Hello,

We are a small maker of camera aircraft and sell from our own catalogue to film crews and FPV pilots. They fly far out over hills and coast, and land in grass. We need a ready-to-fly 7-inch long-range FPV quadcopter with a tilting camera nose, about 200 a year.

It carries an action camera of 71.8 x 50.8 x 33.6 mm, up to 160 g, and a 20 mm pilot's camera. Crews want any angle from 15 degrees down to 20 up, and 35 up for fast flying after a short reset. The angle must survive a 5 g landing. Some own cameras on the usual folding prongs (3 mm thick, 7.5 mm radius, M5 bolt), which should fit too.

Our customers have six-cell packs: 22.2 V, 4,000 mAh, 136 x 42 x 44 mm, 590 g, XT90 plug. We want 10 minutes of hover, 3 km of radio reach, and bursts of 18 N from each rotor, which the structure must take again and again. Ready to fly it should weigh no more than 1.7 kg and stay within 500 mm wide and 450 mm long over the turning propellers, to suit our carrying case.

Owners fit their own electronics, so keep to M3 on a 30.5 mm square for boards and M3 on 16 to 19 mm circles for motors. After a tree strike, the broken support of a rotor must be changed in the field with hex keys and no soldering. Grass must stay off the circuit boards, and an aircraft that comes down out of sight must be findable.

The parts made to our drawings should cost under 150 dollars a set, electronics apart. We have a laser, printers, a lathe, a router and a small mill. Nearby firms do moulding, casting, sheet metal, composites, circuit boards and coating.

Could you send us a design?

Regards

## Design

**What the brief fixes**

The pack is 590 g and the camera up to 160 g, so half the mass is given. I plan on 1.5 kg at take-off, or 14.7 N: 3.7 N a rotor in hover. The load cases are 18 N up at one motor, and 5 g on the battery and the camera. At 200 a year no mould pays, so shapes must suit routing, turning, small milling and printing.

**Room for a camera between the discs**

The camera lies across the nose at the height of the propellers. Its holder with latch is 78.5 mm wide. I set the motors 170 mm from the centre, on arms 51.3 degrees from the long axis. That puts them 265 mm apart across and 213 mm along, and leaves a lane of 88 mm between 177 mm discs.

A square layout on the same 340 mm diagonal leaves only 63 mm. A square with the same lane fits the case, but its motors sit at 188 mm. The free arm grows from 101.5 to 119 mm, and bends 1.6 times as much.

The battery goes on top, since 44 mm of pack below would need legs. Its middle is 46 mm behind the centre: 590 g x 46 mm = 27,100 g mm, against about 200 g x 147 mm = 29,400 for the loaded camera holder.

**Arms that come off with two screws**

A one-piece frame would be lighter by its screws, but one tree strike scraps it. Four separate arms lie between a main plate and a clamp plate, each held by an M4 and an M3 screw. The heads lie outside the deck and the electronics cover. Two arm screws, four motor screws and some tape free an arm; the motor stays on its wires.

With 18 N at the motor, the arm levers between its screws, 20.2 mm apart: it presses down on the clamp plate with 18 x 106.2 / 20.2 = 95 N at the inner one, and up on the main plate with 113 N at the outer. The arm is 8 mm thick and 9 mm wide at its neck. Across the outer screw hole it sees 18 x 106.2 / (10.9 x 8² / 6) = 16 MPa.

**Laminate: price against stiffness**

Arms and plates are routed flat from carbon-epoxy laminate with fibres in four directions. It costs several times as much as phenolic, and these seven pieces use most of the sheet in a set. Strength under full thrust decides for it all the same. The sheet is routed wet, to bind its dust, and the edges are sanded smooth, since carbon conducts and would chafe the wires.

At 45 GPa, an arm with its neck section all along bends 18 x 101.5³ / (3 x 45,000 x 384) = 0.4 mm at full thrust; at 6 mm thick it would be 0.9 mm, and in phenolic, at 7 GPa and 8 mm, 2.3 mm. The 2.5 mm plates are the real limit: in phenolic, I estimate that they would reach their lasting strength at 17 to 22 N on one motor, which leaves no margin over 18 N. Phenolic lasts at about 30 MPa in bending and this carbon-epoxy at 120 MPa or more, so the plates should last at 17 x 120 / 30 = 68 N.

**A bay 20 mm high**

Six turned standoffs and the two cheeks of the nose carry the top deck, 20 mm above the main plate. The deck has X-braced openings, and slots of 27 x 3.2 mm for two 20 mm battery straps. A printed PETG cover closes the bay round the boards, with notches for the wires.

The speed controller sits on a milled heat sink whose fins hang through the main plate. The flight controller is above it, both on rubber grommets on the 30.5 mm square.

**Tilt by linkage**

A clamp on the camera's own pivot would squeeze printed lugs, which creep. Instead, the cradle turns on a 5 mm pin in two aluminium cheeks. A 22 mm link joins it, 37 mm above the pin, to a pair of 22 mm cranks, which an M5 bolt clamps in a three-fingered clevis. The same clevis, without the cranks, takes the folding prongs.

Both cameras and the cradle, about 200 g at 33 mm from the pin, ask 0.2 x 9.81 x 5 x 0.033 = 0.32 N m at 5 g. The worst place is 27 degrees up, where the link's line passes only 3.6 mm from the pin. The link then carries about 90 N, and the cranks 1.1 N m. With 3,000 N in the bolt, of which some 800 N closes the gaps, four faces hold about 4 x 0.15 x 2,200 x 0.005 = 6.6 N m.

A heel on each crank meets the clevis floor at 20 degrees down, with the knee still bent 33 degrees, so the linkage cannot fold through. For fast flying the pin moves to a second pair of eyes, 16 mm back and 22 mm higher.

**The cradle**

It is printed in PA12. Soft polyurethane would grip the camera by itself, but its lugs would give under the clamped link. In nylon, two foam pads take up the play and a sprung tongue shuts the open end. Link, cranks and clevis are 7075-T6, milled; cheeks and standoffs are 6061-T6.

**Rotors and current**

The motors are bought complete: 2806.5 size, 1300 rpm/V, direct drive. That is 9.55 / 1300 = 0.0073 N m an ampere, so 40 A gives 0.29 N m for the 18 N burst. Hover needs about 0.29 x 3.7 / 18 = 0.06 N m against 0.18 N m steady. The motor's own two ball bearings carry the propeller.

Four motors at 40 A would draw far more than the plug's 90 A. The flight controller therefore reads the speed controller's shunt and takes back the common throttle. It is our own board, which also makes 9 V for the video transmitter and 5 V for the receivers.

**Wires and antennas**

Three phase wires lie on each arm under two wraps of cloth tape. The 868 MHz control receiver has an antenna under each rear arm. The two video antennas spread between the discs, with their heads about 16 mm from the blades, in a printed holder on the front standoffs. The pilot camera's cable keeps a slack loop for the tilt. A satellite receiver on the front strap and a buzzer help to find a lost aircraft. Bare, the receiver would lie open to the grass, so a printed PETG cap is glued over it, with 1 mm of air above the antenna. The plug fills the cap's only mouth to within 0.3 mm, and can still be pulled.

**Assembly and service**

Heat sink, standoffs and cheeks go on the main plate first, then arms, clamp plate and motors. Boards and wiring follow, then the cover, top deck, clevis, linkage and cradle. Battery and propellers come last. To reach the boards, the battery, the satellite receiver's plug, the M5 clamp bolt, two clevis screws and six deck screws come off, then the deck and the cover.

**Check against the brief**

The model that follows lacks the larger plug that 18 N from all four rotors at once would need. It also lacks a cell for the buzzer, a second holder for the pilot's camera, closures for the cover's notches, and feet.

- Size: met, 442 mm wide and 390 mm long over the propellers.
- Mass: about 1.5 kg by estimate; to be weighed.
- 18 N from each rotor: to be tested, but missed for all four at once because of the 90 A limit. Do you need all four together? Your packs would then need a larger plug too.
- Structure under repeated 18 N: to be tested. By estimate the carbon-epoxy plates last at 68 N, and the arms bend 0.4 mm. I would not release this set for full-thrust flight until it has taken repeated pulls of 18 N at each motor.
- Hover: 4 Ah x 0.8 / 15 A = 12.8 minutes by estimate; to be tested.
- 3 km reach, and finding a lost aircraft: to be tested, since the carbon-epoxy arms conduct and lie against the control antennas. The buzzer falls silent if a crash parts the XT90; it needs a cell of its own, which the model lacks.
- Tilt: 15 down to 20 up is met, with 20 down to 27 up. 35 up needs the upper eyes, where I expect 40; to be tested.
- Angle after 5 g: the clamp has margin, but the nylon lug is to be tested.
- Cameras, pack, board and motor patterns: met. The holder is 72.4 x 51.2 x 28.8 mm inside, for a body of 71.8 x 50.8 x 28.4 mm behind the lens; the pilot's box is 20.2 mm wide for 20 mm. The 136 mm pack lies on a 165.5 mm pad. Board holes are 30.5 mm apart, and the motor slots take circles of 16 to 19 mm.
- Folding prongs: to be tested; they clear the clevis floor by only 0.1 mm. With the cranks out, nothing holds the tilt of the cradle and the pilot's camera in it: that camera needs a second holder, still to be drawn.
- Field repair: met, six screws and tape.
- Grass: the boards in the bay are covered except at the notches and a 4 mm hole for the boot button. The satellite receiver's cap leaves gaps of at most 0.3 mm, round the plug. Its reception under the cap is to be tested. The notches are a miss: the rear one is 32 x 12 mm round two 5.5 mm leads, and the one for the USB plug, 14 x 9.8 mm, stands empty in flight. Grass can enter until they get closures, which aren't in the model yet.
- Cost: not costed. Processes without moulds serve it, but carbon-epoxy sheet, at several times the price of phenolic, works against it. The set must be priced against your 150 dollars before release.

Three more points stay open. The aircraft stands on the tips of its arm screws, and the taped rear antennas clear flat ground by only 0.6 mm. Landings would bruise those threads and press on the antennas, so feet must be added under the frame. The pack has no protection board and the motors no fuses, so a rotor blocked by grass or a branch could burn its winding. The speed controller is therefore set to cut off a rotor that stands still under throttle for half a second, until the pilot disarms. It is also set to give a standing rotor at most a tenth of the voltage, 2.5 V from a full pack, which drives 2.5 / 0.06 = 42 A through some 0.06 ohm. Two of the three phases carry it, and their 7.3 g of copper warm by 42² x 0.06 / (7.3 x 0.385) = 38 degrees a second, so by about 19 degrees before the cut-off; to be tested. Pulling the XT90 is the only hard stop, close to the rear propellers: the radio's arming switch and a lost signal must stop the motors first, to be tested with the propellers off.

design.py (build123d, millimetres) builds the pieces and their assembly, and ends with product, the parts list, where each made piece names the folder of its shop programs. Its other words: bodies: what moves as one, the first standing still; joins: how the copies of a body hold; joints: a tree, each at 0 in the pose drawn; holds_by: the pair that keeps a setting, or hand, or load; stops: copies that meet at the end of a range; loops: pins that close a linkage; cables: drawn only; order: each copy with the way it comes from, and how far; show: about six seconds of the product at work; yearly: how many are made in a year; spec: the ratings, loads, sizes and flows of such a product; drives: what moves each axis; tools: tool points with their payload; balances: it walks, flies, swims or balances. Part 1 of 2:

FILE: design.py
"""Seven-inch long-range quadcopter with a tilting camera nose. Nose toward -x, left side toward -y."""

import math

from build123d import *


# ---- Frame: levels and places
ARM_T, PLATE_T, BAY_H = 8, 2.5, 20
ARM_SCREW_L = 16
ARM_Z = ARM_SCREW_L - PLATE_T - ARM_T  # it stands on the tips of the arm screws
ARM_TOP = ARM_Z + ARM_T
BAY_Z = ARM_TOP + PLATE_T
DECK_Z = BAY_Z + BAY_H
DECK_TOP = DECK_Z + PLATE_T
MOTOR_R, ARM_ANGLE = 170, 51.3
ARMS = {"front left": 180 + ARM_ANGLE, "front right": 180 - ARM_ANGLE, "rear right": ARM_ANGLE, "rear left": -ARM_ANGLE}
M4_R, M3_R = 43.6, 63.8  # the two screws of an arm, from the centre
CHEEK_X, POST_X, POST_Y = -94.3, (-43.8, 43.8, 110.3), 20.5
STACK = 30.5  # standard flight stack: M3 on a 30.5 square
M2_HOLE, M3_HOLE, M4_HOLE, M5_HOLE = 2.2, 3.2, 4.2, 5.2

# ---- Arm
ROOT_R, FLANK_RADIUS = 40, 1000  # round root under the plates
NECK_R, NECK_W = 135, 9
PAD_D, PAD_HOLE = 28, 8
TIP_R, TIP_RADIUS, TIP_FLANK, TIP_HOLE_R, TIP_HOLE = 191, 3.6, 22, 190.3, 3
MOTOR_PCD, SMALL_PCD = 19, 16  # standard motor mounts: 4 x M3 on circles of 16 and 19

# ---- Plates
NOSE_X, TAIL_X, BODY_W, CORNER = -98.5, 115, 50, 4.2
LOBE_R, LOBE_W, LOBE_CORNER = 68.5, 13, 0.8
WAIST_APEX, WAIST_RADIUS = 17.4, 31
SHOULDER_X, SHOULDER_RADIUS = 33.5, 10.5
WINDOW_W, WINDOW_RADIUS = 32, 3.5
END_WINDOWS = ((-86.5, -50.5), (73.8, 104.8))
LEAD_NOTCH_X, LEAD_NOTCH_W, STACK_BOSS_D, SMALL_RADIUS = 19, 23, 7.5, 1.2
CLAMP_APEX, CLAMP_RADIUS = 19, 22  # front and rear edge of the clamp plate
VENT, ACCESS_HOLE = 25, 6
NUT_SEAT = {3: 4.2, 4: 5.4}  # shanks of the press nuts
BAYS = ((-85, -48.3), (-39, 39), (48.4, 105.7))
BRACE_W, TRUSS_RADIUS = 5.2, 2
STRAP_X, STRAP_SLOT_L, STRAP_SLOT_W = (7.4, 77), 27, 3.2
EAR_L, EAR_Y, EAR_RADIUS, EAR_ROOT = 33, 31.2, 4.2, 1.8
POST_D, POST_THREAD, POST_DRILL = 5, 7, 8.5

# ---- Nose linkage; places are (x, z)
CHEEK_T, EYE_RADIUS, PIN_D = 6, 4.5, 5
CHEEK_GAP = 2 * POST_Y - CHEEK_T
LOW_EYE, HIGH_EYE, SPACER_AT = (-120.5, BAY_Z + EYE_RADIUS), (-104.6, BAY_Z + 26.8), (-109.3, BAY_Z + 10.3)
CHEEK_SLOPE, CHEEK_SWEEP, CHEEK_STEP, CHEEK_ROUND = 30, 10, 1.6, 2
PIN_PLAY, WASHER_T = 0.03, 0.5
PIN_L = CHEEK_GAP + 2 * CHEEK_T - 0.2  # a sliding fit; nylon cannot grip it as polyurethane does, so a black screw and washer at each end clamp it to the cheeks
CLAMP_AT = (-91.3, DECK_TOP + 11.5)
FOOT_T, FOOT_W, FOOT_RADIUS = 3.5, 48, 4
FINGER_RADIUS, FINGERS_W, MID_FINGER, GAP_FLOOR = 7.5, 18, 3, 3.9  # standard action camera mount: M5, prongs 3 thick and R7.5
LINK_T, LINK_L, LINK_EYE, LINK_FLANK = 3, 22, 4, 35
FINGER_GAP = LINK_T + 0.1  # gaps and cranks hold +-0.02 and are masked; 800 N of the bolt shut the play, at 200 MPa in the fingers
CRANK_L, CRANK_HUB, CRANK_EYE, CRANK_FLANK = 22, 7.2, 4.2, 30
CRANK_Y = MID_FINGER / 2  # inner faces of the cranks, on the middle finger and on the link
HEEL_R, HEEL_RADIUS, HEEL_BLEND = 6.8, 2, 4.5  # a heel on each crank meets the floor of its gap while the knee is still bent 33 degrees
KNEE_BOSS_H, KNEE_SEAT, KNEE_BORE = 5.5, 1.8, 5.8
PIVOT_HOLE = 3.05  # snug on the M3 screws at the knee and the lug, which clamp their joints once the tilt is set
TILT, TILT_DOWN, TILT_UP = -12.5, -20, 27  # as drawn, and the limits with the pin in the lower eyes

# ---- Cradle, about its pivot: a sleeve for a 71.8 x 50.8 x 33.6 action camera
WALL, SLEEVE_RADIUS, END_CHAMFER = 1.6, 5, 2.5
BACK_X, FRONT_X, HOOD_X = -5.8, -37.8, -41.8
BOTTOM_Z, TOP_Z, OPEN_Y, SHUT_Y = -4.2, 50.2, -36, 38
HOOD_Y, HOOD_Z, HOOD_RADIUS = -2.1, 14, 9.5
SCREEN_WINDOW = (-1.8, 29.5, 14.5, 43.5, 4.5)  # y, y, z, z, corner
BUTTON_WINDOW = (-30.5, -13.3, 7, 22.5, 3)  # x, x, y, y, corner
END_WINDOW = (-31, -11.5, 2, 42, 2.5)  # x, x, z, z, corner
LATCH_Z, LATCH_W, LATCH_SLIT, LATCH_BARB, LATCH_LAND = 23, 10, 1, 2.9, 0.4
LATCH_RAMP, MOUTH_CHAMFER = 35, 0.6  # the camera itself has to push a nylon barb aside
LATCH_L = 26  # a longer tongue than in polyurethane, and tapered: it opens with 7 N at 1% of strain
BACK_PAD = 1  # nylon needs a thicker back under the link's lug and the tongue than polyurethane
GRIP_PAD, GRIP_RECESS = (14, 24, 1.5), 0.6  # for the grip of polyurethane, two foam pads, squeezed by a third, press the camera on roof and front with 15 N each
GRIP_PAD_Y = 4
HINGE_LUG_T, LUG_PLAY, LUG_Z, LUG_T = 5, 0.2, 37, 4
LUG_Y, LUG_BLEND, BOX_BLEND, BOX_EDGE = LINK_T / 2, 3, 1.5, 0.6
BOX_X, BOX_Y, BOX_TOP, BOX_WALL = (-29.5, -16), (-16.5, 6.5), 72, 1.4  # takes a standard 20 mm pilot's camera
LENS_HOLE, CAMERA_SCREW_X, CAMERA_SCREW_Z = 15, -24.5, (58.5, 64.5)
PILOT_AT = (BOX_X[0] + BOX_WALL, sum(BOX_Y) / 2, (TOP_Z + BOX_TOP - BOX_WALL) / 2)
PILOT_W, PILOT_L, PILOT_LENS_D, PILOT_LENS_L = 20, 11.5, 14, 11
ACTION_SIZE, ACTION_PLAY, ACTION_RADIUS, ACTION_LENS, ACTION_LENS_L = (28.4, 71.8, 50.8), 0.2, 4, 31.5, 5.2

# ---- Motor 2806.5, bought whole and balanced; from its mounting face
BASE_D, BASE_T, SCALLOP_R, SCALLOP_D = 27, 4, 15, 15
TUBE_D, TUBE_TOP, STATOR_SEAT_D = 11, 14, 13
BEARING = (4, 9, 4)  # 684: bore, outside, width
JOURNAL_D = BEARING[0] - 0.01  # the shaft slides through the bearings, so that the bell lifts off after one screw
BEARING_Z, BEARING_SHOULDER_D = (1, TUBE_TOP - BEARING[2]), 7.5
STATOR_D, STATOR_Z, STATOR_H, TEETH = 28, 6.5, 6.5, 12
YOKE_D, TOOTH_W, SHOE_T, SLOT_MOUTH = 14.5, 2, 0.9, 1.6
COIL_R, COIL_W, COIL_OVER = (8, 12.7), 4.1, 1.7
LEAD_W, LEAD_T, LEAD_END = 7.5, 2.5, 20
AIR_GAP, MAGNET_T, MAGNET_H, MAGNET_ARC, POLES = 0.2, 1.5, 7, 21, 14
MAGNET_Z = STATOR_Z + (STATOR_H - MAGNET_H) / 2
BELL_D, RING_Z, RING_TOP = 33.5, 5, 14.5
RING_BORE = STATOR_D + 2 * (AIR_GAP + MAGNET_T)
RIM_TOP, RIM_BORE, CAP_UNDER, CAP_TOP, CAP_HUB_D = 16.5, 29, 15.4, 18, 13
COMB = (1, 1.1, 2)  # teeth of the cap that space the magnets
SPOKES, SPOKE_W, VENT_R, VENT_RADIUS = 6, 1.8, (6.8, 14.2), 1.2
FLANGE_D, FLANGE_Z, SEAT_D, PRELOAD_CORD = 8, 14.85, 6, 1  # an O-ring under the flange preloads the bearings
SHAFT_D, SHAFT_THREAD_Z, SHAFT_TOP = 5, 23.5, 31.5  # standard M5 propeller shaft
SHAFT_TAP, SHAFT_BORE, SHIM_D, SHIM_T = 6, 2.5, 5.5, 0.5
GLUE_GAP, LEAD_IN = 0.04, 0.3

# ---- Propeller 7 x 4 x 3; blade rows: radius, leading edge, trailing edge, angle, thickness
HUB_D, HUB_H, BLADE_Z = 13, 6.5, 3.5
BLADE = ((4, 4.2, -3.6, 14, 3.6), (9, 6.3, -4.2, 18, 3), (15, 9.4, -5.4, 22, 2.3), (22, 11.5, -6.5, 24, 1.9), (30, 12.2, -7.3, 24, 1.7),
         (40, 12, -7.3, 21, 1.5), (50, 11.2, -6.6, 18, 1.3), (60, 10, -5.8, 15, 1.2), (70, 8.3, -5, 13, 1), (80, 6.3, -4.3, 11.5, 0.9),
         (85, 4.2, -3.8, 11, 0.8), (88.5, -0.5, -3.4, 10, 0.5))
BLADE_ANGLES = (172, 184, -5, 10)
NUT_H, NUT_COLLAR, NUT_FLANGE = 4.7, 1.5, (10.5, 1)

# ---- Board stack and bays, from the top of the main plate
SINK_L, SINK_W, SINK_T, SINK_RADIUS = 38, 40, 2.5, 3
FINS, FIN_T, FIN_PITCH, FIN_L, FIN_H = 5, 1.6, 5, 21, 9
THERMAL_PAD, FET_H = (23, 38, 0.8), 1  # the stack's nuts squeeze the pad and each grommet by 0.2
GROMMET_D, GROMMET_NECK, GROMMET_SHORT, GROMMET_LONG, BOARD_T = 6, 4, 1.8, 2.3, 1.6
GROMMET_H = GROMMET_SHORT + BOARD_T + GROMMET_LONG
ESC_Z = BAY_Z + SINK_T + GROMMET_SHORT
FC_Z = BAY_Z + SINK_T + GROMMET_H + GROMMET_LONG
ESC_L, ESC_W, FC_W, BOARD_RADIUS = 42, 46, 41, 3
PHASE_PAD_X, PHASE_PAD_Y, TAB_X, TAB_Y = (9.5, 13.5, 17.5), 21, 24, 9
SOCKET_H, SOCKET_L, SOCKET_INSET, PLUG_L = 2.9, 4.2, 1, 1.5  # JST SH, 1 mm pitch
# flight controller's sockets: ways, the way the mouth faces, place along that edge
SOCKETS = {"speed": (8, 180, 5.2), "video": (6, 180, -6.2), "radio": (4, 0, 0), "satellite": (4, 90, 4.5), "buzzer": (2, 90, -4.5)}
BOOT_AT, WIRE_D, WIRE_PITCH = (-8.2, 10.4), 0.8, 1  # the processor's boot button; 30 AWG signal wire
VIDEO_X, VIDEO_SIZE = -69, (44, 37.8, 14.4)
RADIO_X, RADIO_SIZE = 62, (18, 24, 5)
CAPACITOR_X, CAPACITOR_D, CAPACITOR_L = 31, 12.5, 20
BUZZER_AT, BUZZER_D, BUZZER_H = (31, 18), 9, 5.5
TIE_W, TIE_T, TIE_HEAD = 3.6, 1, (5.6, 5.6, 3.5)
VIDEO_TIE_X = (VIDEO_X - 11, VIDEO_X + 11)

# ---- Skirt
SKIRT_WALL, SKIRT_ROOF, SKIRT_SLEEVE, SKIRT_H = 1.6, 1, 5.4, BAY_H - 0.2
CHANNEL_W, CHANNEL_DEPTH, CHANNEL_MOUTH = 23, 2.4, 4  # a way across the roof for each strap, with ends that slope off under the deck's slots
SKIRT = ((-39.6, 24.8, 3), (-34, 29, 6), (28, 29, 10), (40, 24.8, 10), (73, 24.8, 3))
WIRE_NOTCH, FRONT_NOTCH, REAR_NOTCH, COAX_NOTCH, GPS_NOTCH = (12, 9), (9, 15), (32, 12), (4, 5), (16, 9)  # wide, high
USB_NOTCH = (14, 9.8)  # wide, deep: passes a standard USB-C plug, 12.35 x 6.5

# ---- Antennas, tape, battery
STALK_AT, STALK_D, STALK_BEND, STALK_L = (-51.5, BAY_Z + 9), 2.2, 40, 53  # the heads lie in the lane between the discs, 16 from the blades
STALK_PLUG, STALK_RADIUS = (3.8, 5), 12
HOLDER_BORE, HOLDER_WALL, HOLDER_WEB = 5.2, 1.2, (3, 3.8)  # the stalks snap into forks on the front standoffs
FORK_AT, FORK_L, FORK_GAP, FORK_TIP = 7, 8, 1.6, 2.6
LOLLIPOP_D, LOLLIPOP_L = 14.5, 14
MMCX_D, MMCX_L = 2.4, 3  # standard MMCX coaxial plug, without its spring ring
WRAP_R, WRAP_W, WRAP_T = (84, 127), 12, 0.3
DIPOLE_L, DIPOLE_HUB_L, DIPOLE_HUB_D, DIPOLE_STEM = 160, 34, 4.6, 14
PHASE_D, PHASE_PITCH, POWER_D, COAX_D = 2.2, 2.3, 5.5, 1.2
FOAM_T, FOAM_HOLE, FOAM_X = 3, 6, -50.5
BATTERY_X, BATTERY_SIZE, BATTERY_RADIUS = 46, (136, 42, 44), 3
BATTERY_Z = DECK_TOP + FOAM_T
BATTERY_TOP = BATTERY_Z + BATTERY_SIZE[2]
STRAP_W, STRAP_T = 20, 1.5
GPS_W, GPS_H = 18, 6
GPS_CAP_PLAY, GPS_CAP_WALL, GPS_AIR = 0.2, 0.8, 1  # the cap is as wide as the strap, and keeps some air over the antenna
GPS_AT = (STRAP_X[0], 0, BATTERY_TOP + STRAP_T)  # on the front strap, with open sky all round
XT_W, XT_T, XT_KEY, XT_BODY, XT_CAP, XT_NOSE, XT_PINS = 21, 10.4, 3, 21, 10, 11, 11  # XT90
PLUG_AT = (91, POST_Y - POST_D / 2 - XT_W / 2, BAY_Z + XT_T / 2)  # for flight the plug is tied down against the right tail post, 27 from the disc
TIE_X = 102

BOTTOM = (Align.CENTER, Align.CENTER, Align.MIN)
TOP = (Align.CENTER, Align.CENTER, Align.MAX)
POSTS = [(x, side * POST_Y) for x in POST_X for side in (-1, 1)]
CHEEK_POSTS = [(CHEEK_X, side * POST_Y) for side in (-1, 1)]
STACK_HOLES = [(a * STACK / 2, b * STACK / 2) for a in (-1, 1) for b in (-1, 1)]


def polar(r, angle, across=0):
    """The point r along a ray, and across to its left."""
    v = Vector(r, across).rotate(Axis.Z, angle)
    return v.X, v.Y


def meeting(a, ra, b, rb):
    """The point ra from a and rb from b, to the left of the line from a to b."""
    a, b = Vector(a), Vector(b)
    d, way = (b - a).length, (b - a).normalized()
    along = (ra**2 - rb**2 + d**2) / (2 * d)
    return a + way * along + Vector(-way.Y, way.X) * math.sqrt(ra**2 - along**2)


def toward(a, b, r):
    return Vector(a) + (Vector(b) - Vector(a)).normalized() * r


def rounded(corners):
    """A face through corners (x, y, radius)."""
    with BuildSketch(mode=Mode.PRIVATE) as face:
        with BuildLine():
            Polyline(*[c[:2] for c in corners], close=True)
        make_face()
        for x, y, radius in corners:
            if radius:
                fillet(face.vertices().sort_by_distance((x, y, 0))[0], radius)
    return face.sketch


def both_sides(corners):
    """Corners on the +y side, and their images on the -y side."""
    return [*corners, *[(x, -y, r) for x, y, r in reversed(corners) if y]]


def window(a0, a1, b0, b1, radius):
    return rounded([(a0, b0, radius), (a1, b0, radius), (a1, b1, radius), (a0, b1, radius)])


def turned(profile):
    """A half section (radius, z) standing in the XZ plane."""
    return Plane.XZ * rounded([(*p, 0) for p in profile])


def across(y):
    """A sketch plane at y with the product's x and z; it faces -y."""
    return Plane.XZ.offset(-y)


# ---------------------------------------------------------------- frame

def arm_half_width(r):
    return NECK_W / 2 + FLANK_RADIUS - math.sqrt(FLANK_RADIUS**2 - (NECK_R - r) ** 2)


def make_arm():
    root, pad, tip, neck = (ROOT_R, 0), (MOTOR_R, 0), (TIP_R, 0), (NECK_R, NECK_W / 2)
    flank = Vector(NECK_R, NECK_W / 2 + FLANK_RADIUS)
    root_radius = (flank - Vector(root)).length - FLANK_RADIUS
    flare = ((MOTOR_R - NECK_R) ** 2 + NECK_W**2 / 4 - PAD_D**2 / 4) / (PAD_D - NECK_W)
    hollow = meeting(pad, PAD_D / 2 + TIP_FLANK, tip, TIP_RADIUS + TIP_FLANK)
    heel, rise = toward(root, flank, root_radius), toward(pad, (NECK_R, NECK_W / 2 + flare), PAD_D / 2)
    fall, point = toward(pad, hollow, PAD_D / 2), toward(tip, hollow, TIP_RADIUS)
    with BuildPart() as arm:
        with BuildSketch():
            with BuildLine():
                RadiusArc((ROOT_R - root_radius, 0), heel, root_radius)
                RadiusArc(heel, neck, -FLANK_RADIUS)
                RadiusArc(neck, rise, -flare)
                RadiusArc(rise, fall, PAD_D / 2)
                RadiusArc(fall, point, -TIP_FLANK)
                RadiusArc(point, (TIP_R + TIP_RADIUS, 0), TIP_RADIUS)
                mirror(about=Plane.XZ)
            make_face()
            with Locations(pad):
                Circle(PAD_HOLE / 2, mode=Mode.SUBTRACT)
                with PolarLocations((MOTOR_PCD + SMALL_PCD) / 4, 4, 45):
                    SlotCenterToCenter((MOTOR_PCD - SMALL_PCD) / 2, M3_HOLE, mode=Mode.SUBTRACT)
            for r, d in ((M4_R, M4_HOLE), (M3_R, M3_HOLE), (TIP_HOLE_R, TIP_HOLE)):
                with Locations((r, 0)):
                    Circle(d / 2, mode=Mode.SUBTRACT)
        extrude(amount=ARM_T)
    return arm.part


def lobes():
    """The two lobes of one side, with the waist between them, from front to rear."""
    outer, inner = polar(LOBE_R, ARM_ANGLE, -LOBE_W / 2), polar(LOBE_R, ARM_ANGLE, LOBE_W / 2)
    return [(-outer[0], outer[1], LOBE_CORNER), (-inner[0], inner[1], LOBE_CORNER), (0, WAIST_APEX, WAIST_RADIUS),
            (*inner, LOBE_CORNER), (*outer, LOBE_CORNER)]


def arm_holes(r):
    return [polar(r, angle) for angle in ARMS.values()]


def make_main_plate():
    side = BODY_W / 2
    with BuildSketch() as centre:
        Rectangle(STACK, STACK)
        Rectangle(LEAD_NOTCH_X, LEAD_NOTCH_W, align=(Align.MIN, Align.CENTER))
        with Locations(*STACK_HOLES):
            Circle(STACK_BOSS_D / 2, mode=Mode.SUBTRACT)
        fillet([v for v in centre.vertices() if abs(v.X - STACK / 2) > 0.01], SMALL_RADIUS)
    with BuildPart() as plate:
        with BuildSketch():
            add(rounded(both_sides([(NOSE_X, side, CORNER), (-SHOULDER_X, side, SHOULDER_RADIUS), *lobes(),
                                    (SHOULDER_X, side, SHOULDER_RADIUS), (TAIL_X, side, CORNER)])))
            add(centre.sketch, mode=Mode.SUBTRACT)
            for x0, x1 in END_WINDOWS:
                add(window(x0, x1, -WINDOW_W / 2, WINDOW_W / 2, WINDOW_RADIUS), mode=Mode.SUBTRACT)
        extrude(amount=PLATE_T)
        with Locations(*POSTS, *CHEEK_POSTS, *STACK_HOLES, *arm_holes(M3_R)):
            Hole(M3_HOLE / 2)
        with Locations(*arm_holes(M4_R)):
            Hole(M4_HOLE / 2)
    return plate.part


def make_clamp_plate():
    with BuildPart() as plate:
        with BuildSketch():
            add(rounded(both_sides([(-CLAMP_APEX, 0, CLAMP_RADIUS), *lobes(), (CLAMP_APEX, 0, CLAMP_RADIUS)])))
            RectangleRounded(VENT, VENT, 2 * WINDOW_RADIUS, mode=Mode.SUBTRACT)
        extrude(amount=PLATE_T)
        with Locations(*STACK_HOLES):
            Hole(ACCESS_HOLE / 2)
        for r, thread in ((M3_R, 3), (M4_R, 4)):
            with Locations(*arm_holes(r)):
                Hole(NUT_SEAT[thread] / 2)
    return plate.part


def truss(x0, x1):
    """The four triangles that an X brace leaves in a bay."""
    x, long, wide = (x0 + x1) / 2, (x1 - x0) / 2, WINDOW_W / 2
    slant = math.atan2(wide, long)
    dx, dy, r = BRACE_W / 2 / math.sin(slant), BRACE_W / 2 / math.cos(slant), TRUSS_RADIUS
    ends = [[(x + s * dx, 0, r), (x + s * long, -s * (wide - dy), r), (x + s * long, s * (wide - dy), r)] for s in (-1, 1)]
    sides = [[(x, s * dy, r), (x + s * (long - dx), s * wide, r), (x - s * (long - dx), s * wide, r)] for s in (-1, 1)]
    return [rounded(corners) for corners in ends + sides]


def make_top_deck():
    side = BODY_W / 2
    ears = [corner for x in STRAP_X for corner in ((x - EAR_L / 2, side, EAR_ROOT), (x - EAR_L / 2, EAR_Y, EAR_RADIUS),
                                                   (x + EAR_L / 2, EAR_Y, EAR_RADIUS), (x + EAR_L / 2, side, EAR_ROOT))]
    with BuildPart() as deck:
        with BuildSketch():
            add(rounded(both_sides([(NOSE_X, side, CORNER), *ears, (TAIL_X, side, CORNER)])))
            for bay in BAYS:
                add(truss(*bay), mode=Mode.SUBTRACT)
            with Locations(*[(x, s * (side + STRAP_SLOT_W / 2)) for x in STRAP_X for s in (-1, 1)]):
                SlotOverall(STRAP_SLOT_L, STRAP_SLOT_W, mode=Mode.SUBTRACT)
        extrude(amount=PLATE_T)
        with Locations(*POSTS, *CHEEK_POSTS):
            Hole(M3_HOLE / 2)
    return deck.part


def make_battery_pad():
    with BuildPart() as pad:
        with BuildSketch():
            add(window(FOAM_X, TAIL_X, -BODY_W / 2, BODY_W / 2, CORNER))
            for bay in BAYS[1:]:
                add(truss(*bay), mode=Mode.SUBTRACT)
            with Locations(*POSTS):
                Circle(FOAM_HOLE / 2, mode=Mode.SUBTRACT)
        extrude(amount=FOAM_T)
    return pad.part


def post(d, length):
    """A round spacer, tapped M3 from both ends."""
    with BuildPart() as spacer:
        Cylinder(d / 2, length, align=BOTTOM)
        chamfer(spacer.edges().filter_by(GeomType.CIRCLE), LEAD_IN)
        for end in (Plane.XY.offset(length), Plane.YX):
            with Locations(end):
                Hole(1.5, POST_THREAD)
                Hole(1.25, POST_DRILL)
    return spacer.part


def make_standoff():
    return post(POST_D, BAY_H)


def make_cross_spacer():
    return post(POST_D, CHEEK_GAP)


def make_pivot_pin():
    return post(PIN_D - PIN_PLAY, PIN_L)


# ---------------------------------------------------------------- nose

def on_cheek(place):
    return place[0] - CHEEK_X, place[1] - BAY_Z


def cheek_profile():
    """Seen from the left, about the foot of its post."""
    (lx, lz), (hx, hz), rear = on_cheek(LOW_EYE), on_cheek(HIGH_EYE), CHEEK_T / 2
    brow = polar(EYE_RADIUS, 90 + CHEEK_SLOPE)
    brow = (lx + brow[0], lz + brow[1])
    throat = (hx - EYE_RADIUS, brow[1] + (hx - EYE_RADIUS - brow[0]) * math.tan(math.radians(CHEEK_SLOPE)))
    step = (hx + EYE_RADIUS, BAY_H)
    with BuildSketch(mode=Mode.PRIVATE) as profile:
        with BuildLine():
            Polyline((lx, 0), (rear, 0), (rear, BAY_H), step, (hx + EYE_RADIUS, hz))
            ThreePointArc((hx + EYE_RADIUS, hz), (hx, hz + EYE_RADIUS), (hx - EYE_RADIUS, hz))
            Polyline((hx - EYE_RADIUS, hz), throat, brow)
            ThreePointArc(brow, (lx - EYE_RADIUS, lz), (lx, 0))
        make_face()
        fillet(profile.vertices().sort_by_distance(throat)[0], CHEEK_SWEEP)
        fillet(profile.vertices().sort_by_distance(step)[0], CHEEK_STEP)
    return profile.sketch


def make_cheek():
    with BuildPart() as cheek:
        extrude(cheek_profile(), CHEEK_T / 2, both=True)
        fillet(cheek.edges().filter_by(Axis.Y).group_by(Axis.X)[-1], CHEEK_ROUND)
        with Locations(on_cheek(LOW_EYE), on_cheek(HIGH_EYE)):
            Hole(PIN_D / 2)
        with Locations(on_cheek(SPACER_AT)):
            Hole(M3_HOLE / 2)
        for end in (Plane.XZ, Plane.ZX.offset(BAY_H)):  # the cheek is the front post
            with Locations(end):
                Hole(1.5, POST_THREAD)
                Hole(1.25, POST_DRILL)
    return cheek.part


def make_clevis():
    axis = CLAMP_AT[1] - DECK_TOP
    with BuildPart() as clevis:
        with BuildSketch():
            RectangleRounded(2 * FINGER_RADIUS, FOOT_W, FOOT_RADIUS)
        extrude(amount=FOOT_T)
        with BuildSketch(Plane.XZ):
            Rectangle(2 * FINGER_RADIUS, axis, align=(Align.CENTER, Align.MIN))
            with Locations((0, axis)):
                Circle(FINGER_RADIUS)
        extrude(amount=FINGERS_W / 2, both=True)
        with Locations(*[(0, s * (MID_FINGER + FINGER_GAP) / 2, GAP_FLOOR) for s in (-1, 1)]):
            Box(FOOT_W, FINGER_GAP, FOOT_W, align=BOTTOM, mode=Mode.SUBTRACT)
        with Locations(Plane((0, FINGERS_W / 2, axis), z_dir=(0, 1, 0))):
            Hole(2.5)  # M5 in the left finger: 0.9 d long, but in 7075 it is stronger than the bolt
            Hole(M5_HOLE / 2, FINGERS_W / 2 + MID_FINGER)
        with Locations(*[(x - CLAMP_AT[0], y) for x, y in CHEEK_POSTS]):
            Hole(M3_HOLE / 2)
    return clevis.part


def bone(r0, r1, length, flank):
    """Two eyes joined by hollow flanks."""
    hollow = meeting((0, 0), r0 + flank, (length, 0), r1 + flank)
    a, b = toward((0, 0), hollow, r0), toward((length, 0), hollow, r1)
    with BuildSketch(mode=Mode.PRIVATE) as face:
        with BuildLine():
            RadiusArc((-r0, 0), a, r0)
            RadiusArc(a, b, -flank)
            RadiusArc(b, (length + r1, 0), r1)
            mirror(about=Plane.XZ)
        make_face()
    return face.sketch


def make_link():
    with BuildPart() as link:
        extrude(bone(LINK_EYE, LINK_EYE, LINK_L, LINK_FLANK), LINK_T, dir=(0, 0, 1))
        Hole(1.5)  # M3, for the cradle's screw
        with Locations((LINK_L, 0)):
            Hole(PIVOT_HOLE / 2)
    return link.part


def linkage(tilt):
    """The places of the lug and the knee at that tilt."""
    lug = Vector(LOW_EYE) + Vector(polar(LUG_Z, 90 - tilt))
    return tuple(lug)[:2], tuple(meeting(lug, LINK_L, CLAMP_AT, CRANK_L))[:2]


def crank_profile():
    """A bone whose heel stands on the floor of the gap at the lowest tilt."""
    x, z, _ = Vector(linkage(TILT_DOWN)[1]) - Vector(CLAMP_AT)
    lean = math.acos((CLAMP_AT[1] - DECK_TOP - GAP_FLOOR - HEEL_RADIUS) / HEEL_R)
    angle, spread = math.degrees(math.atan2(z, x) + lean) + 90, math.degrees(math.acos((CRANK_HUB - HEEL_RADIUS) / HEEL_R))
    apex = polar(CRANK_HUB / math.cos(math.radians(spread)), angle)
    with BuildSketch(mode=Mode.PRIVATE) as profile:
        add(bone(CRANK_HUB, CRANK_EYE, CRANK_L, CRANK_FLANK))
        add(rounded([(0, 0, 0), (*polar(CRANK_HUB, angle - spread), 0), (*apex, HEEL_RADIUS), (*polar(CRANK_HUB, angle + spread), 0)]))
        fillet(profile.vertices().filter_by(lambda v: v.Y < 0).sort_by_distance(polar(CRANK_HUB, angle + spread))[0], HEEL_BLEND)
    return profile.sketch


def make_left_crank():
    with BuildPart() as crank:
        extrude(crank_profile(), LINK_T, dir=(0, 0, 1))
        chamfer(crank.faces().sort_by(Axis.Z)[-1].edges(), LEAD_IN)
        Hole(M5_HOLE / 2)
        with Locations((CRANK_L, 0)):
            Hole(1.5)  # M3, for the knee screw
    return crank.part


def make_right_crank():
    with BuildPart() as crank:
        extrude(crank_profile(), LINK_T, dir=(0, 0, 1))
        chamfer(crank.faces().sort_by(Axis.Z)[0].edges(), LEAD_IN)
        Hole(M5_HOLE / 2)
        with Locations((CRANK_L, 0, KNEE_BOSS_H)):
            Cylinder(CRANK_EYE, KNEE_BOSS_H - LINK_T, align=TOP)
            CounterBoreHole(M3_HOLE / 2, KNEE_BORE / 2, KNEE_BOSS_H - KNEE_SEAT)
    return crank.part


def lug(z, radius):
    """An eye behind the cradle's back."""
    root = BACK_X - WALL / 2
    with BuildSketch(mode=Mode.PRIVATE) as face:
        with Locations((0, z)):
            Circle(radius)
            Rectangle(-root, 2 * radius, align=(Align.MAX, Align.CENTER))
    return face.sketch


def blend(x, z, dx, dz, radius):
    """What rounds the inside corner at (x, z), which is open toward the signs dx and dz."""
    with BuildSketch(mode=Mode.PRIVATE) as face:
        with Locations((x + dx * radius / 2, z + dz * radius / 2)):
            Rectangle(radius, radius)
        with Locations((x + dx * radius, z + dz * radius)):
            Circle(radius, mode=Mode.SUBTRACT)
    return face.sketch


# the floors of the recesses for the foam pads, facing the camera
GRIP_PAD_AT = [Location(Plane((BACK_X - WALL + GRIP_RECESS, GRIP_PAD_Y, (BOTTOM_Z + TOP_Z) / 2), x_dir=(0, 0, 1), z_dir=(-1, 0, 0))),
               Pos((FRONT_X + BACK_X) / 2, GRIP_PAD_Y, BOTTOM_Z + WALL - GRIP_RECESS)]


def make_cradle():
    inside = lambda y, wall: across(y) * window(FRONT_X + wall, BACK_X - wall, BOTTOM_Z + wall, TOP_Z - wall, SLEEVE_RADIUS - wall)
    with BuildPart() as room:
        extrude(inside(SHUT_Y - WALL, WALL), SHUT_Y - WALL - OPEN_Y)
        chamfer(room.faces().sort_by(Axis.Y)[-1].edges(), WALL)
        extrude(inside(OPEN_Y, WALL - MOUTH_CHAMFER), -MOUTH_CHAMFER, taper=45)
        with Locations(*GRIP_PAD_AT):
            Box(GRIP_PAD[0] + 1, GRIP_PAD[1] + 1, GRIP_RECESS, align=BOTTOM)
    hood = [(OPEN_Y, HOOD_Z, 0), (HOOD_Y, HOOD_Z, HOOD_RADIUS), (HOOD_Y, TOP_Z, HOOD_RADIUS), (OPEN_Y, TOP_Z, 0)]
    mouth = [(OPEN_Y, HOOD_Z + WALL, 0), (HOOD_Y - WALL, HOOD_Z + WALL, HOOD_RADIUS - WALL), (HOOD_Y - WALL, TOP_Z - WALL, HOOD_RADIUS - WALL), (OPEN_Y, TOP_Z - WALL, 0)]
    with BuildPart() as cradle:
        extrude(across(SHUT_Y) * window(FRONT_X, BACK_X, BOTTOM_Z, TOP_Z, SLEEVE_RADIUS), SHUT_Y - OPEN_Y)
        chamfer(cradle.faces().sort_by(Axis.Y)[-1].edges(), END_CHAMFER)
        # lens hood
        extrude(Plane.YZ.offset(HOOD_X) * rounded(hood), FRONT_X + SLEEVE_RADIUS - HOOD_X)
        # hinge lugs, and the lug for the link
        for y in (CHEEK_GAP / 2 - LUG_PLAY, -CHEEK_GAP / 2 + LUG_PLAY + HINGE_LUG_T):
            extrude(across(y) * lug(0, -BOTTOM_Z), HINGE_LUG_T)
            extrude(across(y) * window(BACK_X - SLEEVE_RADIUS, BACK_X, BOTTOM_Z, -BOTTOM_Z, 0), HINGE_LUG_T)
        extrude(across(LUG_Y + LUG_T) * lug(LUG_Z, LINK_EYE), LUG_T)
        for s in (-1, 1):
            extrude(across(LUG_Y + LUG_T) * blend(BACK_X + BACK_PAD, LUG_Z + s * LINK_EYE, 1, s, LUG_BLEND), LUG_T)
        extrude(Plane.YZ.offset(BACK_X + BACK_PAD) * window(OPEN_Y + LATCH_L, CHEEK_GAP / 2 - LUG_PLAY, 0, TOP_Z - SLEEVE_RADIUS / 2, 0), -SLEEVE_RADIUS / 2)
        add(room.part, mode=Mode.SUBTRACT)
        extrude(Plane.YZ.offset(HOOD_X) * rounded(mouth), FRONT_X + SLEEVE_RADIUS - HOOD_X, mode=Mode.SUBTRACT)
        # windows for the screen, the shutter button and the mode button
        extrude(Plane.YZ.offset(FRONT_X) * window(*SCREEN_WINDOW), 2 * WALL, mode=Mode.SUBTRACT)
        extrude(Plane.XY.offset(TOP_Z) * window(*BUTTON_WINDOW), -2 * WALL, mode=Mode.SUBTRACT)
        extrude(across(SHUT_Y) * window(*END_WINDOW), 2 * WALL, mode=Mode.SUBTRACT)
        # latch: a tapered tongue of the back wall, with a barb
        with Locations(*[(BACK_X, OPEN_Y, LATCH_Z + s * (LATCH_W + LATCH_SLIT) / 2) for s in (-1, 1)]):
            Box(4 * WALL, 2 * LATCH_L, LATCH_SLIT, mode=Mode.SUBTRACT)
        face, root, nose = BACK_X - WALL, OPEN_Y + LATCH_L, OPEN_Y - LATCH_LAND - LATCH_BARB / math.tan(math.radians(LATCH_RAMP))
        tongue = [(BACK_X + BACK_PAD, root), (face, root), (face, OPEN_Y), (face - LATCH_BARB, OPEN_Y), (face - LATCH_BARB, OPEN_Y - LATCH_LAND),
                  (face, nose), (BACK_X, nose), (BACK_X, OPEN_Y)]
        extrude(Plane.XY.offset(LATCH_Z) * rounded([(*p, 0) for p in tongue]), LATCH_W / 2, both=True)
        # box for the pilot's camera, open to the rear
        box = [(BOX_X[0], TOP_Z, 0), (BOX_X[1], TOP_Z, 0), (BOX_X[1], BOX_TOP, BOX_EDGE), (BOX_X[0], BOX_TOP, BOX_EDGE)]
        for outline in (rounded(box), *[blend(x, TOP_Z, s, 1, BOX_BLEND) for x, s in zip(BOX_X, (-1, 1))]):
            extrude(across(BOX_Y[0]) * outline, BOX_Y[1] - BOX_Y[0], dir=(0, 1, 0))
        extrude(Plane.XY.offset(TOP_Z) * window(PILOT_AT[0], BOX_X[1] + BOX_BLEND, BOX_Y[0] + BOX_WALL, BOX_Y[1] - BOX_WALL, 0), BOX_TOP - BOX_WALL - TOP_Z, mode=Mode.SUBTRACT)
        with Locations(Plane((BOX_X[0], *PILOT_AT[1:]), z_dir=(-1, 0, 0))):
            Hole(LENS_HOLE / 2, BOX_WALL)
        with Locations(across(0)):
            with Locations(*[(CAMERA_SCREW_X, z) for z in CAMERA_SCREW_Z]):
                Hole(M2_HOLE / 2)
            Hole(PIN_D / 2)
            with Locations((0, LUG_Z)):
                Hole(PIVOT_HOLE / 2)
        with Locations(*[Plane((0, s * (CHEEK_GAP / 2 - LUG_PLAY), 0), z_dir=(0, s, 0)) for s in (-1, 1)]):
            CounterSinkHole(PIN_D / 2, PIN_D / 2 + LEAD_IN, HINGE_LUG_T, 90)
    return cradle.part


def make_camera_pad():
    with BuildPart() as pad:
        with BuildSketch():
            RectangleRounded(*GRIP_PAD[:2], 2)
        extrude(amount=GRIP_PAD[2])
    return pad.part


def make_action_camera():
    """In the cradle's coordinates."""
    front, left, bottom = FRONT_X + WALL, OPEN_Y + ACTION_PLAY, TOP_Z - WALL - ACTION_SIZE[2]
    back, right, top = Vector(front, left, bottom) + Vector(ACTION_SIZE)
    lens = (left + ACTION_LENS / 2, top - ACTION_LENS / 2)
    with BuildPart() as camera:
        extrude(across(right) * window(front, back, bottom, top, ACTION_RADIUS), right - left)
        fillet(camera.faces().sort_by(Axis.Y)[-1].edges(), 3)
        with BuildSketch(Plane.YZ.offset(front - ACTION_LENS_L)):
            with Locations(lens):
                RectangleRounded(ACTION_LENS, ACTION_LENS, HOOD_RADIUS - WALL)
        extrude(amount=ACTION_LENS_L + ACTION_RADIUS)
        with BuildSketch(Plane.YZ.offset(front - ACTION_LENS_L)):
            with Locations(lens):
                RectangleRounded(ACTION_LENS - 5, ACTION_LENS - 5, 5.5)
                Circle(7.5, mode=Mode.SUBTRACT)
                Circle(4)
        extrude(amount=0.8, mode=Mode.SUBTRACT)
        y0, y1, z0, z1, radius = SCREEN_WINDOW
        extrude(Plane.YZ.offset(front) * window(y0 + 1, y1 - 1, z0 + 1, z1 - 1, radius - 1), 0.3, mode=Mode.SUBTRACT)
        for less, mode in ((1.5, Mode.SUBTRACT), (2, Mode.ADD)):  # seam of the battery door
            extrude(across(left) * window(front + less, back - less, bottom + less, top - less, ACTION_RADIUS - less + 1), -0.4, mode=mode)
        x0, x1, y0, y1, radius = BUTTON_WINDOW
        extrude(Plane.XY.offset(top) * window(x0 + 1, x1 - 1, y0 + 1, y1 - 1, radius), -0.5, mode=Mode.SUBTRACT)
        extrude(Plane.XY.offset(top) * window(x0 + 2, x1 - 2, y0 + 2, y1 - 2, radius), -0.5)
    return camera.part


PILOT_THREADS = [(CAMERA_SCREW_X - PILOT_AT[0], s, z - PILOT_AT[2]) for s in (-1, 1) for z in CAMERA_SCREW_Z]


def make_pilot_camera():
    """About the middle of its front face."""
    with BuildPart() as camera:
        with BuildSketch(Plane.YZ):
            RectangleRounded(PILOT_W, PILOT_W, 2)
        extrude(amount=PILOT_L)
        with Locations(Plane.ZY):
            Cylinder(PILOT_LENS_D / 2 - 1, PILOT_LENS_L, align=BOTTOM)
            with Locations((0, 0, PILOT_LENS_L)):
                Cylinder(PILOT_LENS_D / 2, 6, align=TOP)
                Cone(3, 5, 1.5, align=TOP, mode=Mode.SUBTRACT)
        with Locations(*[Plane((x, s * PILOT_W / 2, z), z_dir=(0, s, 0)) for x, s, z in PILOT_THREADS]):
            Hole(1, 4)
    return camera.part


# ---------------------------------------------------------------- motor

MOTOR_HOLES = [polar(MOTOR_PCD / 2, 45 + 90 * k) for k in range(4)]


def make_motor_base():
    outside, (low, high), c = BEARING[1] / 2, BEARING_Z, LEAD_IN
    tube, shoulder = (TUBE_D - GLUE_GAP) / 2, BEARING_SHOULDER_D / 2
    with BuildPart() as base:
        revolve(turned([(outside + c, 0), (BASE_D / 2, 0), (BASE_D / 2, BASE_T), (STATOR_SEAT_D / 2, BASE_T), (STATOR_SEAT_D / 2, STATOR_Z),
                        (tube, STATOR_Z), (tube, TUBE_TOP - c), (tube - c, TUBE_TOP), (outside + c, TUBE_TOP), (outside, TUBE_TOP - c),
                        (outside, high), (shoulder, high), (shoulder, low + BEARING[2]), (outside, low + BEARING[2]), (outside, c)]), Axis.Z)
        with PolarLocations(SCALLOP_R, 4):
            Hole(SCALLOP_D / 2)
        with Locations(*MOTOR_HOLES):
            Hole(1.5)
    return base.part


def make_stator_core():
    with BuildPart() as core:
        with BuildSketch(Plane.XY.offset(STATOR_Z)):
            Circle(STATOR_D / 2)
            Circle(STATOR_D / 2 - SHOE_T, mode=Mode.SUBTRACT)
            with PolarLocations(STATOR_D / 2, TEETH, 180 / TEETH):
                Rectangle(4 * SHOE_T, SLOT_MOUTH, mode=Mode.SUBTRACT)
            with PolarLocations(0, TEETH):
                Rectangle((STATOR_D - SHOE_T) / 2, TOOTH_W, align=(Align.MIN, Align.CENTER))
            Circle(YOKE_D / 2)
            Circle(TUBE_D / 2, mode=Mode.SUBTRACT)
        extrude(amount=STATOR_H)
    return core.part


def make_stator_winding():
    """Twelve coils, and the ring of their connections."""
    under = STATOR_Z - COIL_OVER
    with BuildPart() as winding:
        with BuildSketch(*[Plane(polar(COIL_R[0], a), x_dir=polar(1, a + 90), z_dir=polar(1, a)) for a in range(0, 360, 360 // TEETH)]):
            with Locations((0, STATOR_Z + STATOR_H / 2)):
                RectangleRounded(COIL_W, STATOR_H + 2 * COIL_OVER, 1.6)
                Rectangle(TOOTH_W, STATOR_H, mode=Mode.SUBTRACT)
        extrude(amount=COIL_R[1] - COIL_R[0])
        with BuildSketch(Plane.XY.offset(under + 0.3)):
            Circle(COIL_R[0] + 1.5)
            Circle(COIL_R[0] + 0.5, mode=Mode.SUBTRACT)
        extrude(amount=1)
    return winding.part


def make_lead_sleeve():
    """Where the three leads leave the winding."""
    under, near, far = STATOR_Z - COIL_OVER, -COIL_R[0] - 1, -COIL_R[1] + 1
    with BuildPart() as sleeve:
        extrude(Plane.XZ * rounded([(near, under, 0), (far, under, 0), (far, LEAD_T, 1), (-LEAD_END, LEAD_T, 0), (-LEAD_END, 0, 0), (near, 0, 2)]), LEAD_W / 2, both=True)
    return sleeve.part


def make_flux_ring():
    with BuildPart() as ring:
        revolve(turned([(RING_BORE / 2, RING_Z), (BELL_D / 2 - LEAD_IN, RING_Z), (BELL_D / 2, RING_Z + LEAD_IN), (BELL_D / 2, RING_TOP),
                        (RING_BORE / 2 + LEAD_IN, RING_TOP), (RING_BORE / 2, RING_TOP - LEAD_IN)]), Axis.Z)
    return ring.part


def make_magnet():
    with BuildPart() as magnet:
        revolve(Plane.XZ * window(STATOR_D / 2 + AIR_GAP, (RING_BORE - GLUE_GAP) / 2, MAGNET_Z, MAGNET_Z + MAGNET_H, 0), Axis.Z, MAGNET_ARC)
    return magnet.part

def bell_vent():
    """One opening between two spokes, about +x."""
    with BuildSketch(mode=Mode.PRIVATE) as vent:
        Circle(VENT_R[1])
        Circle(VENT_R[0], mode=Mode.SUBTRACT)
        apex = SPOKE_W / 2 / math.sin(math.pi / SPOKES)
        ends = [Vector(apex, 0) + Vector(polar(BELL_D, s * 180 / SPOKES)) for s in (-1, 1)]
        Polygon((apex, 0), *ends, align=None, mode=Mode.INTERSECT)
        fillet(vent.vertices().filter_by(lambda v: abs(v.Y) > 0.01), VENT_RADIUS)
    return vent.sketch


def make_bell_cap():
    spigot, foot, c = (RING_BORE - GLUE_GAP) / 2, MAGNET_Z + MAGNET_H, LEAD_IN
    with BuildPart() as cap:
        revolve(turned([(SEAT_D / 2 + c, CAP_UNDER), (RIM_BORE / 2, CAP_UNDER), (RIM_BORE / 2, foot), (spigot, foot), (spigot, RING_TOP),
                        (BELL_D / 2, RING_TOP), (BELL_D / 2, RIM_TOP - 2 * c), (BELL_D / 2 - 2 * c, RIM_TOP), (RIM_BORE / 2, RIM_TOP),
                        (CAP_HUB_D / 2, CAP_TOP), (SEAT_D / 2, CAP_TOP), (SEAT_D / 2, CAP_UNDER + c)]), Axis.Z)
        with BuildSketch():
            with PolarLocations(0, SPOKES):
                add(bell_vent())
        extrude(amount=CAP_TOP, mode=Mode.SUBTRACT)
        with BuildSketch(Plane.XY.offset(foot)):
            with PolarLocations((RIM_BORE / 2 + spigot) / 2, POLES, (MAGNET_ARC + 360 / POLES) / 2):
                Rectangle(*COMB[:2])
        extrude(amount=-COMB[2])
    return cap.part


def make_motor_shaft():
    journal, seat, end, c = JOURNAL_D / 2, SEAT_D / 2, BEARING_Z[0], LEAD_IN
    with BuildPart() as shaft:
        revolve(turned([(0, end), (journal - c, end), (journal, end + c), (journal, FLANGE_Z),
                        (FLANGE_D / 2, FLANGE_Z), (FLANGE_D / 2, CAP_UNDER), (seat, CAP_UNDER), (seat, CAP_TOP - 2 * c), (seat - c, CAP_TOP - c),
                        (SHAFT_D / 2, CAP_TOP - c), (SHAFT_D / 2, SHAFT_TOP - 2 * c), (SHAFT_D / 2 - 2 * c, SHAFT_TOP), (0, SHAFT_TOP)]), Axis.Z)
        with Locations(Plane.YX.offset(-end)):
            Hole(1.25, SHAFT_TAP)
            Hole(1.025, SHAFT_TAP + 2)
        with Locations((0, 0, SHAFT_TOP)):
            Hole(SHAFT_BORE / 2, SHAFT_TOP - CAP_TOP)
    return shaft.part


def tube(outside, bore, height):
    with BuildPart() as ring:
        Cylinder(outside / 2, height, align=BOTTOM)
        Hole(bore / 2)
    return ring.part


def make_bearing_outer():
    return tube(BEARING[1], 5.9, BEARING[2])


def make_bearing_inner():
    return tube(5.6, BEARING[0], BEARING[2])


def make_preload_ring():
    with BuildPart() as ring:
        Torus((JOURNAL_D + PRELOAD_CORD) / 2, PRELOAD_CORD / 2)
    return ring.part


def make_shaft_shim():
    return tube(SHIM_D, 2.7, SHIM_T)


def airfoil(r, lead, trail, angle, thick, hand):
    """A cambered section across the blade; hand is 1 if it turns anticlockwise."""
    slope = math.tan(math.radians(angle))
    at = lambda share, up: Vector(r, hand * (lead + (trail - lead) * share), BLADE_Z + (lead - trail) * (0.5 - share) * slope + up * thick)
    back = [at(1, 0.1), at(0.65, 0.62), at(0.3, 0.78), at(0.08, 0.45), at(0, 0)]
    face = [at(0, 0), at(0.08, -0.22), at(0.3, -0.22), at(0.65, -0.08), at(1, -0.1)]
    steps = [0, 1, 2, 3, 4]
    return Wire([Edge.make_spline(back, parameters=steps), Edge.make_spline(face, parameters=steps), Edge.make_line(face[-1], back[0])])


def propeller(hand):
    blade = Solid.make_loft([airfoil(*row, hand) for row in BLADE])
    with BuildPart() as prop:
        Cylinder(HUB_D / 2, HUB_H, align=BOTTOM, rotation=(0, 0, 60))
        with PolarLocations(0, 3):
            add(blade)
        Hole((SHAFT_D + 0.1) / 2)
    return prop.part


def make_anticlockwise_propeller():
    return propeller(1)


def make_clockwise_propeller():
    return propeller(-1)


# ---------------------------------------------------------------- electrics

def make_heat_sink():
    with BuildPart() as sink:
        with BuildSketch():
            RectangleRounded(SINK_L, SINK_W, SINK_RADIUS)
        extrude(amount=SINK_T)
        with GridLocations(0, FIN_PITCH, 1, FINS):
            Box(FIN_L, FIN_T, FIN_H, align=TOP)
        with Locations(*STACK_HOLES):
            Hole(1.5)
    return sink.part


def make_thermal_pad():
    with BuildPart() as pad:
        Box(*THERMAL_PAD, align=BOTTOM)
    return pad.part


def make_grommet():
    bore, neck, rim = 1.55, GROMMET_NECK / 2, GROMMET_D / 2
    with BuildPart() as grommet:
        revolve(turned([(bore, 0), (rim, 0), (rim, GROMMET_SHORT), (neck, GROMMET_SHORT), (neck, GROMMET_SHORT + BOARD_T),
                        (rim, GROMMET_SHORT + BOARD_T), (rim, GROMMET_H), (bore, GROMMET_H)]), Axis.Z)
    return grommet.part


def make_speed_controller():
    with BuildPart() as esc:
        with BuildSketch():
            RectangleRounded(ESC_L, ESC_W, BOARD_RADIUS)
            with Locations((TAB_X - 1, TAB_Y), (TAB_X - 1, -TAB_Y)):
                RectangleRounded(8, 6, 1)
            with Locations(*STACK_HOLES):
                Circle(GROMMET_NECK / 2, mode=Mode.SUBTRACT)
        extrude(amount=BOARD_T)
        with GridLocations(5.6, 6.4, 4, 6):  # 24 transistors on the heat sink's side
            Box(5, 5.6, FET_H, align=TOP)
        with Locations((0, 0, BOARD_T)):
            with GridLocations(10, 10, 2, 2):  # a processor and a gate driver for each motor
                Box(5, 5, 0.9, align=BOTTOM)
            with GridLocations(10, 25, 2, 2):
                Box(4, 4, 0.9, align=BOTTOM)
            with GridLocations(2.2, 34, 7, 2):  # ceramic capacitors
                Box(1.3, 2, 1.2, align=BOTTOM)
            with Locations(*[(a * x, b * PHASE_PAD_Y) for x in PHASE_PAD_X for a in (-1, 1) for b in (-1, 1)]):
                Box(3, 3.5, 0.2, align=BOTTOM)
            with Locations((15, 0)):  # shunt
                Box(3.2, 6.4, 0.8, align=BOTTOM)
            with Locations((-ESC_L / 2 + SOCKET_INSET - PLUG_L, -SOCKETS["speed"][2])):
                Box(SOCKET_L + PLUG_L, SOCKETS["speed"][0] + 2, SOCKET_H, align=(Align.MIN, Align.CENTER, Align.MIN))
    return esc.part


def make_flight_controller():
    with BuildPart() as board:
        with BuildSketch():
            RectangleRounded(FC_W, FC_W, BOARD_RADIUS)
            with Locations(*STACK_HOLES):
                Circle(GROMMET_NECK / 2, mode=Mode.SUBTRACT)
        extrude(amount=BOARD_T)
    return board.part


def socket(ways):
    """A side-entry socket with its keyed plug in it; the mouth is at the origin and faces +x."""
    with BuildPart() as connector:
        Box(SOCKET_L, ways + 2, SOCKET_H, align=(Align.MAX, Align.CENTER, Align.MIN))
        with Locations((0, 0, 0.3)):
            Box(PLUG_L, ways + 1, SOCKET_H - 0.6, align=(Align.MIN, Align.CENTER, Align.MIN))
    return connector.part


def make_socket_2():
    return socket(2)


def make_socket_4():
    return socket(4)


def make_socket_6():
    return socket(6)


def make_socket_8():
    return socket(8)


def make_video_transmitter():
    long, wide, high = VIDEO_SIZE
    with BuildPart() as unit:
        with BuildSketch():
            RectangleRounded(long, wide, 2)
        extrude(amount=high)
        with Locations((0, 0, high)):
            with GridLocations(0, 4, 1, 8):  # cooling grooves
                Box(long - 10, 2, 1, align=TOP, mode=Mode.SUBTRACT)
        with Locations(*[Plane((STALK_AT[0] - VIDEO_X, s * wide / 2, STALK_AT[1] - BAY_Z), z_dir=(0, s, 0)) for s in (-1, 1)]):
            Hole(MMCX_D / 2, MMCX_L)
    return unit.part


def stalk():
    """The bend and the straight run of a video antenna whose plug points along -x."""
    with BuildLine(mode=Mode.PRIVATE):
        bend = JernArc((STALK_PLUG[1], 0), (1, 0), STALK_RADIUS, STALK_BEND)
        run = PolarLine(bend @ 1, STALK_L, STALK_BEND)
    return bend, run


def stalk_at(side):
    return Location(Plane((STALK_AT[0], side * VIDEO_SIZE[1] / 2, STALK_AT[1]), x_dir=(0, side, 0), z_dir=(0, 0, -side)))


def make_video_antenna():
    bend, run = stalk()
    with BuildPart() as antenna:
        with BuildSketch(Plane.YZ.offset(STALK_PLUG[1])):
            Circle(STALK_D / 2)
        sweep(path=Wire([bend.edge(), run.edge()]))
        with Locations(Plane.YZ):
            Cylinder(STALK_PLUG[0] / 2, STALK_PLUG[1], align=BOTTOM)
            Cylinder(MMCX_D / 2, MMCX_L, align=TOP)
        with Locations(Plane(run @ 1, z_dir=run % 1)):
            Cone(STALK_D / 2 + 0.3, 3, 3, align=TOP)
            Cylinder(LOLLIPOP_D / 2, LOLLIPOP_L, align=BOTTOM)
        fillet(antenna.edges().filter_by(GeomType.CIRCLE).filter_by(lambda e: e.radius > LOLLIPOP_D / 2 - 0.1), 2)
    return antenna.part


def make_antenna_holder():
    """About the aircraft's centre, from the top of the main plate."""
    post, (wide, deep), high = Vector(POST_X[0], POST_Y), HOLDER_WEB, STALK_AT[1] - BAY_Z
    seat = (stalk_at(1) * Pos(stalk()[1] @ (FORK_AT / STALK_L))).position
    fork = Plane((seat.X, seat.Y, 0), x_dir=polar(1, 180 - STALK_BEND), z_dir=polar(1, 90 - STALK_BEND))
    side, under, tip = FORK_GAP / 2 + HOLDER_WALL, SKIRT_H - deep, high - FORK_TIP
    with BuildPart() as holder:
        with Locations(post):
            Cylinder(HOLDER_BORE / 2 + HOLDER_WALL, SKIRT_H, align=BOTTOM)
        with BuildSketch(Plane.XY.offset(under)):
            with Locations((post.X, 0)):
                Rectangle(wide, seat.Y, align=(Align.CENTER, Align.MIN))
        extrude(amount=deep)
        with BuildSketch(fork):
            add(window(-side, side, tip, SKIRT_H, 0))
            slot = [(FORK_GAP / 2, under), (FORK_GAP / 2, tip + 1), (FORK_GAP / 2 + 0.6, tip)]
            Polygon(*reversed(slot), *[(-x, z) for x, z in slot], align=None, mode=Mode.SUBTRACT)
            with Locations((0, high)):
                Circle(STALK_D / 2, mode=Mode.SUBTRACT)
        extrude(amount=FORK_L / 2, both=True)
        with Locations(Plane(post, z_dir=(0, 0, -1))):
            CounterSinkHole(HOLDER_BORE / 2, HOLDER_BORE / 2 + LEAD_IN, counter_sink_angle=90)
        mirror(about=Plane.XZ)
    return holder.part


def make_radio_receiver():
    long, wide, high = RADIO_SIZE
    with BuildPart() as unit:
        Box(long, wide, 1.2, align=BOTTOM)
        Box(long - 5, wide - 9, high, align=BOTTOM)
        with GridLocations(0, wide - 3, 1, 2):  # U.FL sockets
            Box(3, 3, 3.2, align=BOTTOM)
    return unit.part


def make_radio_antenna():
    """A dipole along y, with its stem toward -x."""
    hub, wire, cap, half = DIPOLE_HUB_D / 2, 0.9, 1.9, DIPOLE_L / 2
    side = [(0, hub, 0), (DIPOLE_HUB_L / 4, hub, 0), (DIPOLE_HUB_L / 2, 1.6, 0), (DIPOLE_HUB_L / 2, wire, 0), (half - 13, wire, 0), (half - 13, cap, 0.6), (half, cap, 1.5), (half, 0, 0)]
    with BuildPart() as antenna:
        revolve(Plane.YZ * rounded([*side[1:], *[(-y, z, r) for y, z, r in reversed(side[1:])]]), Axis.Y)
        with Locations(Plane.ZY):
            Cone(hub - 0.2, 1.4, DIPOLE_STEM, align=BOTTOM)
    return antenna.part


def wrap(r, under):
    """Tape round an arm and its wires, and round what lies under the arm."""
    def sections(t):
        for x in (r - WRAP_W / 2, r + WRAP_W / 2):
            side, wires = arm_half_width(x) + t, PHASE_PITCH + PHASE_D / 2 + 0.2 + t
            half = [(side, -under - t), (side, ARM_T + 1.2 + t), (wires, ARM_T + PHASE_D + 0.3 + t)]
            yield Plane.YZ.offset(x) * rounded([(y, z, 0) for y, z in (*half, *[(-y, z) for y, z in reversed(half)])])
    with BuildPart() as tape:
        loft(list(sections(WRAP_T)))
        loft(list(sections(0)), mode=Mode.SUBTRACT)
        if under:
            with Locations(Plane((r, 0, -under / 2), z_dir=(0, 1, 0))):
                Hole(under / 2 - 0.01)
    return tape.part


def make_inner_wrap():
    return wrap(WRAP_R[0], 0)


def make_outer_wrap():
    return wrap(WRAP_R[1], 0)


def make_antenna_wrap():
    return wrap(WRAP_R[1], DIPOLE_HUB_D)


def make_capacitor():
    with BuildPart() as can:
        Cylinder(CAPACITOR_D / 2, CAPACITOR_L, align=BOTTOM)
        fillet(can.edges().filter_by(GeomType.CIRCLE), 0.8)
    return can.part


def make_buzzer():
    with BuildPart() as buzzer:
        Cylinder(BUZZER_D / 2, BUZZER_H, align=BOTTOM)
        with Locations((2, 0, BUZZER_H)):
            Hole(0.9, 1.5)
    return buzzer.part


def make_satellite_receiver():
    with BuildPart() as unit:
        with BuildSketch():
            RectangleRounded(GPS_W, GPS_W, 1)
        extrude(amount=GPS_H / 2)
        with BuildSketch():
            RectangleRounded(GPS_W - 3, GPS_W - 3, 1.5)
        extrude(amount=GPS_H)
        add(Pos(Y=GPS_W / 2) * Rot(Z=90) * socket(SOCKETS["satellite"][0]))
    return unit.part


def make_satellite_cap():
    """Closed over the satellite receiver, but for a mouth that its plug fills."""
    with BuildPart() as cap:
        for wall, mode in ((GPS_CAP_WALL, Mode.ADD), (0, Mode.SUBTRACT)):
            more = GPS_CAP_PLAY + wall
            with BuildSketch():
                RectangleRounded(GPS_W + 2 * more, GPS_W + 2 * more, 1 + more)
            extrude(amount=GPS_H + GPS_AIR + wall, mode=mode)
        with Locations((0, GPS_W / 2, 0)):  # open below, so that it goes on over the plug
            Box(SOCKETS["satellite"][0] + 1 + 2 * GPS_CAP_PLAY, 3, SOCKET_H - 0.1, align=BOTTOM, mode=Mode.SUBTRACT)
    return cap.part
